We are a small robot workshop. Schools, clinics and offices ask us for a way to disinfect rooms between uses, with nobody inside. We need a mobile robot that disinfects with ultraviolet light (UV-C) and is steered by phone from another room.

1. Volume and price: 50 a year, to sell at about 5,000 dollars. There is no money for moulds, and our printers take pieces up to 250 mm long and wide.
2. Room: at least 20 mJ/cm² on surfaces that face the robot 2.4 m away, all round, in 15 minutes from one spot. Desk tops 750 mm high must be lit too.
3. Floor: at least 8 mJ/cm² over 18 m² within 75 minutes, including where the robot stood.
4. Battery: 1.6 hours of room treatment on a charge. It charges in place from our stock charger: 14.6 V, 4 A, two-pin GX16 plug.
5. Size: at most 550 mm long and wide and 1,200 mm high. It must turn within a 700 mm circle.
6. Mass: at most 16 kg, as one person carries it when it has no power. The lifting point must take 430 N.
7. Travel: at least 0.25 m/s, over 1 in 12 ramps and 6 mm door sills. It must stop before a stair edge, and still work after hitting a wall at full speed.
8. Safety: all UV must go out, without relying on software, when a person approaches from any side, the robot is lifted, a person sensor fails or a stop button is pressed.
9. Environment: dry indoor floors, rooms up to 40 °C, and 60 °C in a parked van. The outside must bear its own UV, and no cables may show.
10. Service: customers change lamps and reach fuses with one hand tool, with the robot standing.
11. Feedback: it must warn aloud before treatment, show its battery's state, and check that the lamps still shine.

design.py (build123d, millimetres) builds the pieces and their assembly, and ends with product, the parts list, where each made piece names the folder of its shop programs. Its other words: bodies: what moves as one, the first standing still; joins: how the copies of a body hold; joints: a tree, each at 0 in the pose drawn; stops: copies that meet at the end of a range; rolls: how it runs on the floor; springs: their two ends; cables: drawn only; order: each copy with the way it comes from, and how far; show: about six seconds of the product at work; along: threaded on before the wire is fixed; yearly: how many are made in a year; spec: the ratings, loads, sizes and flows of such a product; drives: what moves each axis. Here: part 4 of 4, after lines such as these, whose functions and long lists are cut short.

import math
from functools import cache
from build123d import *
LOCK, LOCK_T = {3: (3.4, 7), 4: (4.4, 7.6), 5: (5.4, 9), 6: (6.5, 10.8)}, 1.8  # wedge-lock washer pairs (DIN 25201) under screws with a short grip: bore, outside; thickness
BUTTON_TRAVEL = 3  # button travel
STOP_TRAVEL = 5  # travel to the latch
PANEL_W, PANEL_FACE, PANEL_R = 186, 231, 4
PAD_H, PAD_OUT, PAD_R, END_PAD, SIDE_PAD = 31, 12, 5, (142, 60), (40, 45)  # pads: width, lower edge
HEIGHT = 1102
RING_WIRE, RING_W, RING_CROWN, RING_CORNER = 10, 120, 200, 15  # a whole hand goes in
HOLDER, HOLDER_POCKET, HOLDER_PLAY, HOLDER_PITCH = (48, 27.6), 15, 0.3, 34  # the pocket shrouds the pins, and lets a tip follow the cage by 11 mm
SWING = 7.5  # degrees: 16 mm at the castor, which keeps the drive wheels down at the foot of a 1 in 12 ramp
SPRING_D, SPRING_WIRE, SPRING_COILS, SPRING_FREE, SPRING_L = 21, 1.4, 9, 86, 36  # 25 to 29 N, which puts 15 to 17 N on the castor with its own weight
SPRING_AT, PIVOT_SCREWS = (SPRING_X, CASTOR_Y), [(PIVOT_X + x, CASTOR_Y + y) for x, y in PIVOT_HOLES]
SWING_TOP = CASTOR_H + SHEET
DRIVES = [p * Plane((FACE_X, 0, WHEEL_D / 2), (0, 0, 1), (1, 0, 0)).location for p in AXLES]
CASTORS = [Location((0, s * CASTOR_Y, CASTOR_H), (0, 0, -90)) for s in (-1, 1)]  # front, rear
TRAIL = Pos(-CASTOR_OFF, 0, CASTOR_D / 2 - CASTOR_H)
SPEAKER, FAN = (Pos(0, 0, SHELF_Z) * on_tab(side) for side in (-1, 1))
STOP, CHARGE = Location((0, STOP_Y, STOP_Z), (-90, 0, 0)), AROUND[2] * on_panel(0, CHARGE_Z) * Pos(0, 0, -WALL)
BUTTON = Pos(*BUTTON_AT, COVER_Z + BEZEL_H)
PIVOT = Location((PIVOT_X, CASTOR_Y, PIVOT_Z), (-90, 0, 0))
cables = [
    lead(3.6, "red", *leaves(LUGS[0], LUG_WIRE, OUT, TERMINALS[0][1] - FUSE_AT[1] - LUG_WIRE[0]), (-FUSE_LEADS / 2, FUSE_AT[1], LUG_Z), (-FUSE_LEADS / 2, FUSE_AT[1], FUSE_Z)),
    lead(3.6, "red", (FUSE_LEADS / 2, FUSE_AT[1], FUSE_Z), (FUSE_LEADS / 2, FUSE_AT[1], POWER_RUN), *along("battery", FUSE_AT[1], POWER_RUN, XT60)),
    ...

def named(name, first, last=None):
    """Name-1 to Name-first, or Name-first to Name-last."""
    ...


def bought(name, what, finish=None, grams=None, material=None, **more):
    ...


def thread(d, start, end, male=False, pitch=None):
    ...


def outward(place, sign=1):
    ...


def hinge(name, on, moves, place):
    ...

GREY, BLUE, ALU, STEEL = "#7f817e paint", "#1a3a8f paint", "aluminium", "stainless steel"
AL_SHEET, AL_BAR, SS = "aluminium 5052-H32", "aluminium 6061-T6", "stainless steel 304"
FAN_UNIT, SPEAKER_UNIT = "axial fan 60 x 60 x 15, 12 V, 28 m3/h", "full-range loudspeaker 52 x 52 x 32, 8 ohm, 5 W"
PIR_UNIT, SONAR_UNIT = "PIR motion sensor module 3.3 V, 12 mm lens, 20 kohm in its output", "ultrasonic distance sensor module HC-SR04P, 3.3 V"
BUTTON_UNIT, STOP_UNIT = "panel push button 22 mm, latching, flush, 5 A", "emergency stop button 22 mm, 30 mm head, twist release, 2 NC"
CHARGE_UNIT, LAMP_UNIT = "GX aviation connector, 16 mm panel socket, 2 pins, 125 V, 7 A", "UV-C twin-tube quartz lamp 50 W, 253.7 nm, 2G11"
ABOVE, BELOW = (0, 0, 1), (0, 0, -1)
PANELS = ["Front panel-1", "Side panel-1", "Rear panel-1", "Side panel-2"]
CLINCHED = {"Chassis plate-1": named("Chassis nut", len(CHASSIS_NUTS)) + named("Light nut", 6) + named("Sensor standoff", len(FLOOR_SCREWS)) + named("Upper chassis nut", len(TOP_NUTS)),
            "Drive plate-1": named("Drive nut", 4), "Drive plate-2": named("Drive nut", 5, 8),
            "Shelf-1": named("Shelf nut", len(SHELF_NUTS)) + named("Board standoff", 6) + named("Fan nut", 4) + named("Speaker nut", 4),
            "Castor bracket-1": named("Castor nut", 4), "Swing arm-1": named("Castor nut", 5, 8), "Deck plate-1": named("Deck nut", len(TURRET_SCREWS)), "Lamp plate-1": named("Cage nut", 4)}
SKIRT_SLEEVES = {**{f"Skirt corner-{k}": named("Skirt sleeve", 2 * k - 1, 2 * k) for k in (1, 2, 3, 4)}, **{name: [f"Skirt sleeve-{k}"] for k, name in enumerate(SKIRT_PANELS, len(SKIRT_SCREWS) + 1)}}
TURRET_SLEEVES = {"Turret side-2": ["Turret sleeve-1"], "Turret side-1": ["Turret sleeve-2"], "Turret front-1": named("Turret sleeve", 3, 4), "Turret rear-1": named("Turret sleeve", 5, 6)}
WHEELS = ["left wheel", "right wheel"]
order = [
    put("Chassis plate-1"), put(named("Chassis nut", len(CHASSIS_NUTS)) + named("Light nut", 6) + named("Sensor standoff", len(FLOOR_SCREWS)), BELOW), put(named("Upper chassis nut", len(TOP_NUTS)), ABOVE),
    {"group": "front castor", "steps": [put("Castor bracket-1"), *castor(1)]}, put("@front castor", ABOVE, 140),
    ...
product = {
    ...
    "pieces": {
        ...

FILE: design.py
        **bought("Lamp holder", "lamp holder 2G11, ceramic, shrouded, 2 A", "white ceramic", 55, "ceramic", threads=[thread(3, (s * HOLDER_PITCH / 2, 0, 0), (s * HOLDER_PITCH / 2, 0, 8)) for s in (-1, 1)]),
        **bought("Lamp base", LAMP_UNIT, "white ceramic", 35, "ceramic"),
        **bought("Lamp tube", LAMP_UNIT, "clear", 105, "glass"),
        **bought("UV sensor", "UV-C photodiode sensor probe 3.3 V, M8", STEEL, 14, "stainless steel", threads=[thread(8, (0, 0, 0), (0, 0, -14), True)]),
        **bought("Fan frame", FAN_UNIT, "black plastic", 24.4, "pbt, glass-filled"),
        **bought("Fan rotor", FAN_UNIT, "dark grey plastic", 16.8, "pbt, glass-filled"),
        **bought("Fan leads", FAN_UNIT, "red plastic", 0.17, "copper wire in pvc"),
        **bought("Speaker frame", SPEAKER_UNIT, "zinc steel", 67, "zinc steel"),
        **bought("Speaker magnet", SPEAKER_UNIT, "black ferrite", 37, "hard ferrite"),
        **bought("Speaker terminals", SPEAKER_UNIT, "tin", 0.4, "tinned brass on fibre board"),
        **bought("Speaker cone", SPEAKER_UNIT, "black paper", 1.4, "paper", flexible=True),
        **bought("PIR sensor", PIR_UNIT, "green plastic", 3, "FR4"),
        **bought("PIR lens", PIR_UNIT, "white plastic", 0.5, "HDPE"),
        **bought("Ultrasonic sensor", SONAR_UNIT, "blue plastic", 5, "FR4"),
        **bought("Ultrasonic can", SONAR_UNIT, ALU, 2, "aluminium"),
        **bought("Floor sensor", "infrared distance sensor 20 to 150 mm, 5 V, analogue output", "black plastic", 3.5, "ABS"),
        **bought("Voltage indicator", "snap-in battery voltage indicator 12 V", "black plastic", 24, "ABS"),
        **bought("Power switch", BUTTON_UNIT, STEEL, 28.8, SS, threads=[thread(22, (0, 0, 0), (0, 0, -16), True, 1)]),
        **bought("Power button", BUTTON_UNIT, STEEL, 4.8, SS),
        **bought("Power switch nut", BUTTON_UNIT, "nickel", 5, "nickel brass", threads=[thread(22, (0, 0, -2), (0, 0, -5), False, 1)]),
        **bought("Emergency stop body", STOP_UNIT, "black plastic", 14, "pa6", threads=[thread(22, (0, 0, -13), (0, 0, -0.5), True, 1.5)]),
        **bought("Emergency stop head", STOP_UNIT, "red plastic", 9, "pa6"),
        **bought("Emergency stop nut", STOP_UNIT, "grey plastic", 4, "pa6", threads=[thread(22, (0, 0, -8), (0, 0, -2), False, 1.5)]),
        **bought("Emergency stop contacts", STOP_UNIT, "grey plastic", 28, "pa6"),
        **bought("Charge socket", CHARGE_UNIT, "nickel", 9.6, "zinc alloy, nickel plated", threads=[thread(16, (0, 0, 0), (0, 0, 11.5), True, 1)]),
        **bought("Charge insert", CHARGE_UNIT, "black plastic", 1.2, "phenolic"),
        **bought("Charge pins", CHARGE_UNIT, "brass", 0.91, "brass, silver plated"),
        **bought("Charge socket nut", CHARGE_UNIT, "nickel", 1.4, "brass, nickel plated", threads=[thread(16, (0, 0, 2), (0, 0, 4), False, 1)]),
        **bought("Grommet", "quick-fit rubber grommet for a 20 mm hole, 15 mm bore, 2 mm panel", "black rubber", 2, "rubber", flexible=True),
        **bought("Guide spacer", "aluminium round spacer M4 x 12, plain, outside 8", ALU, 1.2, "aluminium"),
        **{f"{name} lock washer": {"bought": f"wedge-lock washer pair DIN 25201 for M{m}, {LOCK[m][0]} x {LOCK[m][1]} x {LOCK_T}", "finish": "zinc steel", "grams": grams, "material": "zinc steel"}
           for m, grams, names in ((3, 0.3, ["Speaker"]), (4, 0.4, ["Gearbox", "Ballast", "Strap", "Cage"]), (5, 0.5, ["Pivot", "Post", "Shelf"]), (6, 0.7, ["Castor"])) for name in names},
        **bought("Skirt sleeve", "flanged compression limiter sleeve for M4, knurled, 4.5 x 6 x 4, flange 9 x 0.8", "brass", 0.7, "brass"),
        **bought("Turret sleeve", "flanged compression limiter sleeve for M5, knurled, 6 x 8 x 5, flange 12 x 1", "brass", 1.6, "brass"),
        **bought("Side cover", "rubber blanking grommet for a 40 mm hole, 3 mm panel", "black rubber", 9, "rubber", flexible=True),
        **{name: {"bought": what} for what, names in {
            "CLINCH M3": ["Light nut", "Speaker nut"], "CLINCH M4": ["Chassis nut", "Upper chassis nut", "Drive nut", "Shelf nut", "Fan nut", "Cage nut"], "CLINCH M5": ["Deck nut"],
            "CLINCH M6": ["Castor nut"], "STANDOFF M3x10": ["Board standoff"], "STANDOFF M3x16": ["Sensor standoff"], "INSERT M4x8": ["Cover insert", "Panel insert"],
            "ISO4026 M5x8": ["Set screw"], "ROD M5x25": ["Post stud"], "ISO2338 3x12": ["Turret dowel"], "FOOT 12x5": ["Tail buffer"],
            "ISO7380 M3x6": ["Board screw", "Floor sensor screw"], "ISO7380 M3x10": ["Holder screw", "Speaker screw"], "ISO7380 M3x12": ["Light screw"], "ISO7089 M4": ["Guide washer"],
            "ISO7380 M4x8": ["Unit screw", "Tray screw"], "ISO7380 M4x10": ["Bracket screw", "Drive screw", "Wheel screw", "Strap screw"], "ISO7380 M4x12": ["Gearbox screw", "Corner screw"],
            "ISO7380 M4x20": ["Fan screw", "Cage screw"], "ISO7380 M4x25": ["Cushion screw"], "ISO7380 M5x10": ["Terminal screw"], "ISO7380 M5x40": ["Spring screw"], "ISO10642 M4x10": ["Cover screw"],
            "ISO7380 M5x16": ["Pivot screw", "Post screw", "Shelf screw", "Turret screw"], "ISO7380 M6x12": ["Castor screw"], "ISO4762 M4x12": ["Panel screw"],
            "ISO10642 M4x12": ["Deck screw"], "ISO10642 M5x16": ["Lamp plate screw", "Earth stud"], "TAPPING 2.2x6.5": ["Ultrasonic screw", "PIR screw"],
            "ISO4035 M5": ["Earth stud nut"], "ISO4035 M8": ["UV sensor nut"], "ISO7040 M5": ["Earth lock nut"], "ISO7040 M10": ["Stem nut"]}.items() for name in names},
        **bought("Tail screw", "ISO7380 M4x12"),  # its low head clears the floor at the foot of a ramp
    },
    "bodies": {
        "chassis": ["Chassis plate-1"],
        **{side: [f"{name}-{k}" for name in ("Motor shaft", "Wheel hub", "Set screw", "Wheel rim", "Tyre")] + named("Wheel screw", 4 * k - 3, 4 * k) for k, side in enumerate(WHEELS, 1)},
        "front fork": ["Castor fork-1"], "front castor wheel": ["Castor wheel-1"],
        "swing arm": ["Swing arm-1", "Castor plate-2", *named("Pivot bush", 2), *named("Castor nut", 5, 8), *named("Castor lock washer", 5, 8), *named("Castor screw", 5, 8)],
        "rear fork": ["Castor fork-2"], "rear castor wheel": ["Castor wheel-2"],
        "fan rotor": ["Fan rotor-1"], "power button": ["Power button-1"], "stop head": ["Emergency stop head-1"],
    },
    # The studs, and those screws of the drives, castors and cage that have no lock washer, go in with medium threadlocker, which is not listed
    "joins": [
        *[[part, sheet, "press"] for sheet, parts in CLINCHED.items() for part in parts],
        # The inserts and sleeves are knurled and melted in, not pressed cold
        *[[part, host, "press"] for host, parts in (SKIRT_SLEEVES | TURRET_SLEEVES).items() for part in parts],
        *[[f"Panel insert-{k + 1}", PANELS[k // 2], "press"] for k in range(8)],
        *[[f"Cover insert-{k}", f"Skirt corner-{k}", "press"] for k in (1, 2, 3, 4)],
        *[[f"Lamp base-{k}", f"Lamp holder-{k}", "press"] for k in (1, 2)],  # the holder's spring contacts grip the pins, and the lamp pulls out by hand
        *[[f"Pivot bush-{k}", "Swing arm-1", "press"] for k in (1, 2)],
        *[[f"Grommet-{k}", "Shelf-1", "snap"] for k in (1, 2, 3, 4)],
        *[[f"Side cover-{k}", f"Side skirt panel-{k}", "snap"] for k in (1, 2)],
        *[[f"Sensor bezel-{k}", f"Side panel-{k}", "glue"] for k in (1, 2)],  # two-part methacrylate, on bare, sanded PETG
        ["Tail buffer-1", "Skirt corner-3", "glue"], ["Tail buffer-2", "Skirt corner-2", "glue"],
        *[[f"Cage spacer-{k}", "Cage ring-1", "weld"] for k in (1, 2, 3, 4)],
        *[[f"Cage rod-{k}", end, "weld"] for k in (1, 2, 3, 4) for end in ("Cage ring-1", "Cap-1")],  # TIG
        *[[f"Lamp tube-{k}", f"Lamp base-{k}", "glue"] for k in (1, 2)],  # cemented, as sold
        *[[f"PIR lens-{k}", f"PIR sensor-{k}", "press"] for k in (1, 2, 3, 4)],  # as sold
        ["Charge insert-1", "Charge socket-1", "glue"], ["Charge pins-1", "Charge insert-1", "glue"],  # staked and moulded in, as sold
        *[[f"Turret side-{k}", f"Turret {end}-1", "glue"] for k in (1, 2) for end in ("front", "rear")],  # seams and dowels: two-part methacrylate, on bare, sanded PETG
        *[[f"Turret dowel-{k}", f"Turret side-{side}", "glue"] for k, side in enumerate((1, 2, 2, 1), 1)],
        ["Lifting ring-1", "Ring stem-1", "weld"], ["Cap plate-1", "Cap-1", "weld"],
        ["Lamp lead tie-1", "Deck post-3", "tie"], ["Sensor lead tie-1", "Deck post-4", "tie"],
        ["Voltage indicator-1", "Meter shoulder-1", "snap"],
        ["Battery pad-1", "Battery tray-1", "glue"], ["Strap pad-1", "Battery strap-1", "glue"], ["Lamp cushion-1", "Cushion plate-1", "glue"],
    ],
    "joints": [
        *[{**hinge(side, "chassis", side, place), "axis": [1, 0, 0]} for side, place in zip(WHEELS, DRIVES)],
        hinge("front swivel", "chassis", "front fork", CASTORS[0]),
        {**hinge("front castor wheel", "front fork", "front castor wheel", CASTORS[0] * TRAIL), "axis": [1, 0, 0]},
        {**hinge("castor lift", "chassis", "swing arm", PIVOT), "range": [0, SWING]},
        hinge("rear swivel", "swing arm", "rear fork", CASTORS[1]),
        {**hinge("rear castor wheel", "rear fork", "rear castor wheel", CASTORS[1] * TRAIL), "axis": [1, 0, 0]},
        hinge("fan", "chassis", "fan rotor", FAN),
        {**hinge("power button", "chassis", "power button", BUTTON), "type": "slide", "axis": list(BELOW), "range": [0, BUTTON_TRAVEL]},
        {**hinge("stop button", "chassis", "stop head", STOP), "type": "slide", "axis": list(outward(STOP, -1)), "range": [0, STOP_TRAVEL]},
    ],
    "stops": [{"joint": "castor lift", "at": 0, "between": ["Swing arm-1", "Stop post-1"]}, {"joint": "castor lift", "at": SWING, "between": ["Swing arm-1", "Spring guide-1"]}],
    "springs": [{"copy": "Castor spring-1", "from": ["swing arm", [*SPRING_AT, SWING_TOP]], "to": ["chassis", [*SPRING_AT, SWING_TOP + SPRING_L]]}],
    # The 100:1 gear motor gives about 0.9 N m an ampere: 2.2 A steadily, and 3.3 A at its driver's limit. A 1 in 12 ramp at 0.5 m/s2 asks 0.74 N m.
    "drives": [{"joint": side, "by": [f"Gearbox-{k}", f"Motor shaft-{k}"], "rated": 2, "peak": 3, "speed": 360} for k, side in enumerate(WHEELS, 1)],
    "rolls": {"along": [0, -1, 0], "wheels": [["left wheel", "Tyre-1"], ["right wheel", "Tyre-2"], ["front castor wheel", "Castor wheel-1"], ["rear castor wheel", "Castor wheel-2"]]},
    # Rails, on the controller board unless said:
    #   BAT    12.8 V from the battery through the 20 A main fuse, 11 A with the lamps on, 19 A at most; 2.5 mm2 leads, XT60 plug.
    #   CHARGE 14.6 V, 4 A from the rear socket through a diode and F4 (5 A), so the socket's pins are dead. A charger that is plugged in holds K2 open.
    #   LAMP   BAT through F1 (15 A) and relays K1 and K3 in series, 9.5 A; 1.5 mm2 to each 12 V ballast, and from each ballast four cores to one holder.
    #          K1 closes first and charges the ballasts through 47 ohm; a rail that is up too soon tells of a welded contact. An earth lead bonds foot and cage to the ballasts.
    #   VM     BAT through F2 (7.5 A) and relay K2; one MOSFET bridge a motor, which a comparator chops at 3.3 A; a six-core cable with 10 A plugs takes motor current and encoder lines to each.
    #          The controller reads VM, and so finds a K2 that stays closed.
    #   12V    BAT through F3 (4 A) and the power switch, 3 A; fan, voltage indicator and the 5 V converter.
    #   SAFE   12V through the stop button's first NC contact, 2.5 A; the coils of K1 and K2, and the three floor lights, each with its own driver behind a polarity diode.
    #   SAFE2  12V through its second NC contact, 0.04 A; the coil of K3.
    #   5V     step-down converter, 1.1 A; the speaker's driver, the interlock's comparators, the eight floor sensors and the 3.3 V regulator.
    #   3V3    0.4 A; ESP32, clock, latches, both encoders, ultrasonic sensor, UV sensor, and a switched supply for each of the four PIR sensors; each on its own plug.
    # The interlock has two channels and needs no software. Either puts out the tower and the floor lights on a person, a PIR sensor that is unplugged, unpowered or shorted,
    # a floor sensor that has lost the floor, or the stop button. The stop button also opens K2 by one channel and shorts the motors by the other. All stays off until a new command.
    # Before any UV is lit, each PIR sensor's supply is switched off and on, and both channels must answer.
    # Speed is held to 0.3 m/s, so that a stair edge, seen at least 34 mm ahead of the castor, stops the robot in 30 mm; then it only backs away.
    # Pulse width against encoder speed tells a blocked robot: 1.4 N m for 2 s stops it, before the tyres slip at 1.8 N m.
    "cables": cables,  # the plug housings at their ends are not drawn
    "order": order,  # shoulders, skirt panels, drives, castors and lamps come off by themselves; the battery lifts out once the lamp plate is laid aside and the stop's contacts are unclipped
    "show": [
        {"move": {"power button": BUTTON_TRAVEL}, "seconds": 0.4},
        {"move": {"roll": 500, "fan": 720}, "seconds": 1.5},
        {"move": {"front swivel": 90, "rear swivel": -90}, "seconds": 0.5},
        {"move": {"left wheel": 280, "right wheel": -280, "fan": 1440}, "seconds": 1.3},
        {"move": {"front swivel": 0, "rear swivel": 0}, "seconds": 0.4},
        {"move": {"roll": 900, "castor lift": 5, "fan": 2160}, "seconds": 1.2},
        {"move": {"castor lift": 0}, "seconds": 0.3},
        {"light": True, "seconds": 0.4},
        {"move": {"fan": 2880}, "seconds": 0.8},
    ],
    "spec": {"size": [2 * (PANEL_FACE + PAD_OUT), 2 * (PANEL_FACE + PAD_OUT), HEIGHT], "grams": 14700, "volts": 12.8, "watts": 140, "run_hours": 1.6,
             "loads": [{"on": "Lifting ring-1", "newtons": 430, "way": [0, 0, 1], "at": [0, 0, HEIGHT - RING_WIRE]}]},
}
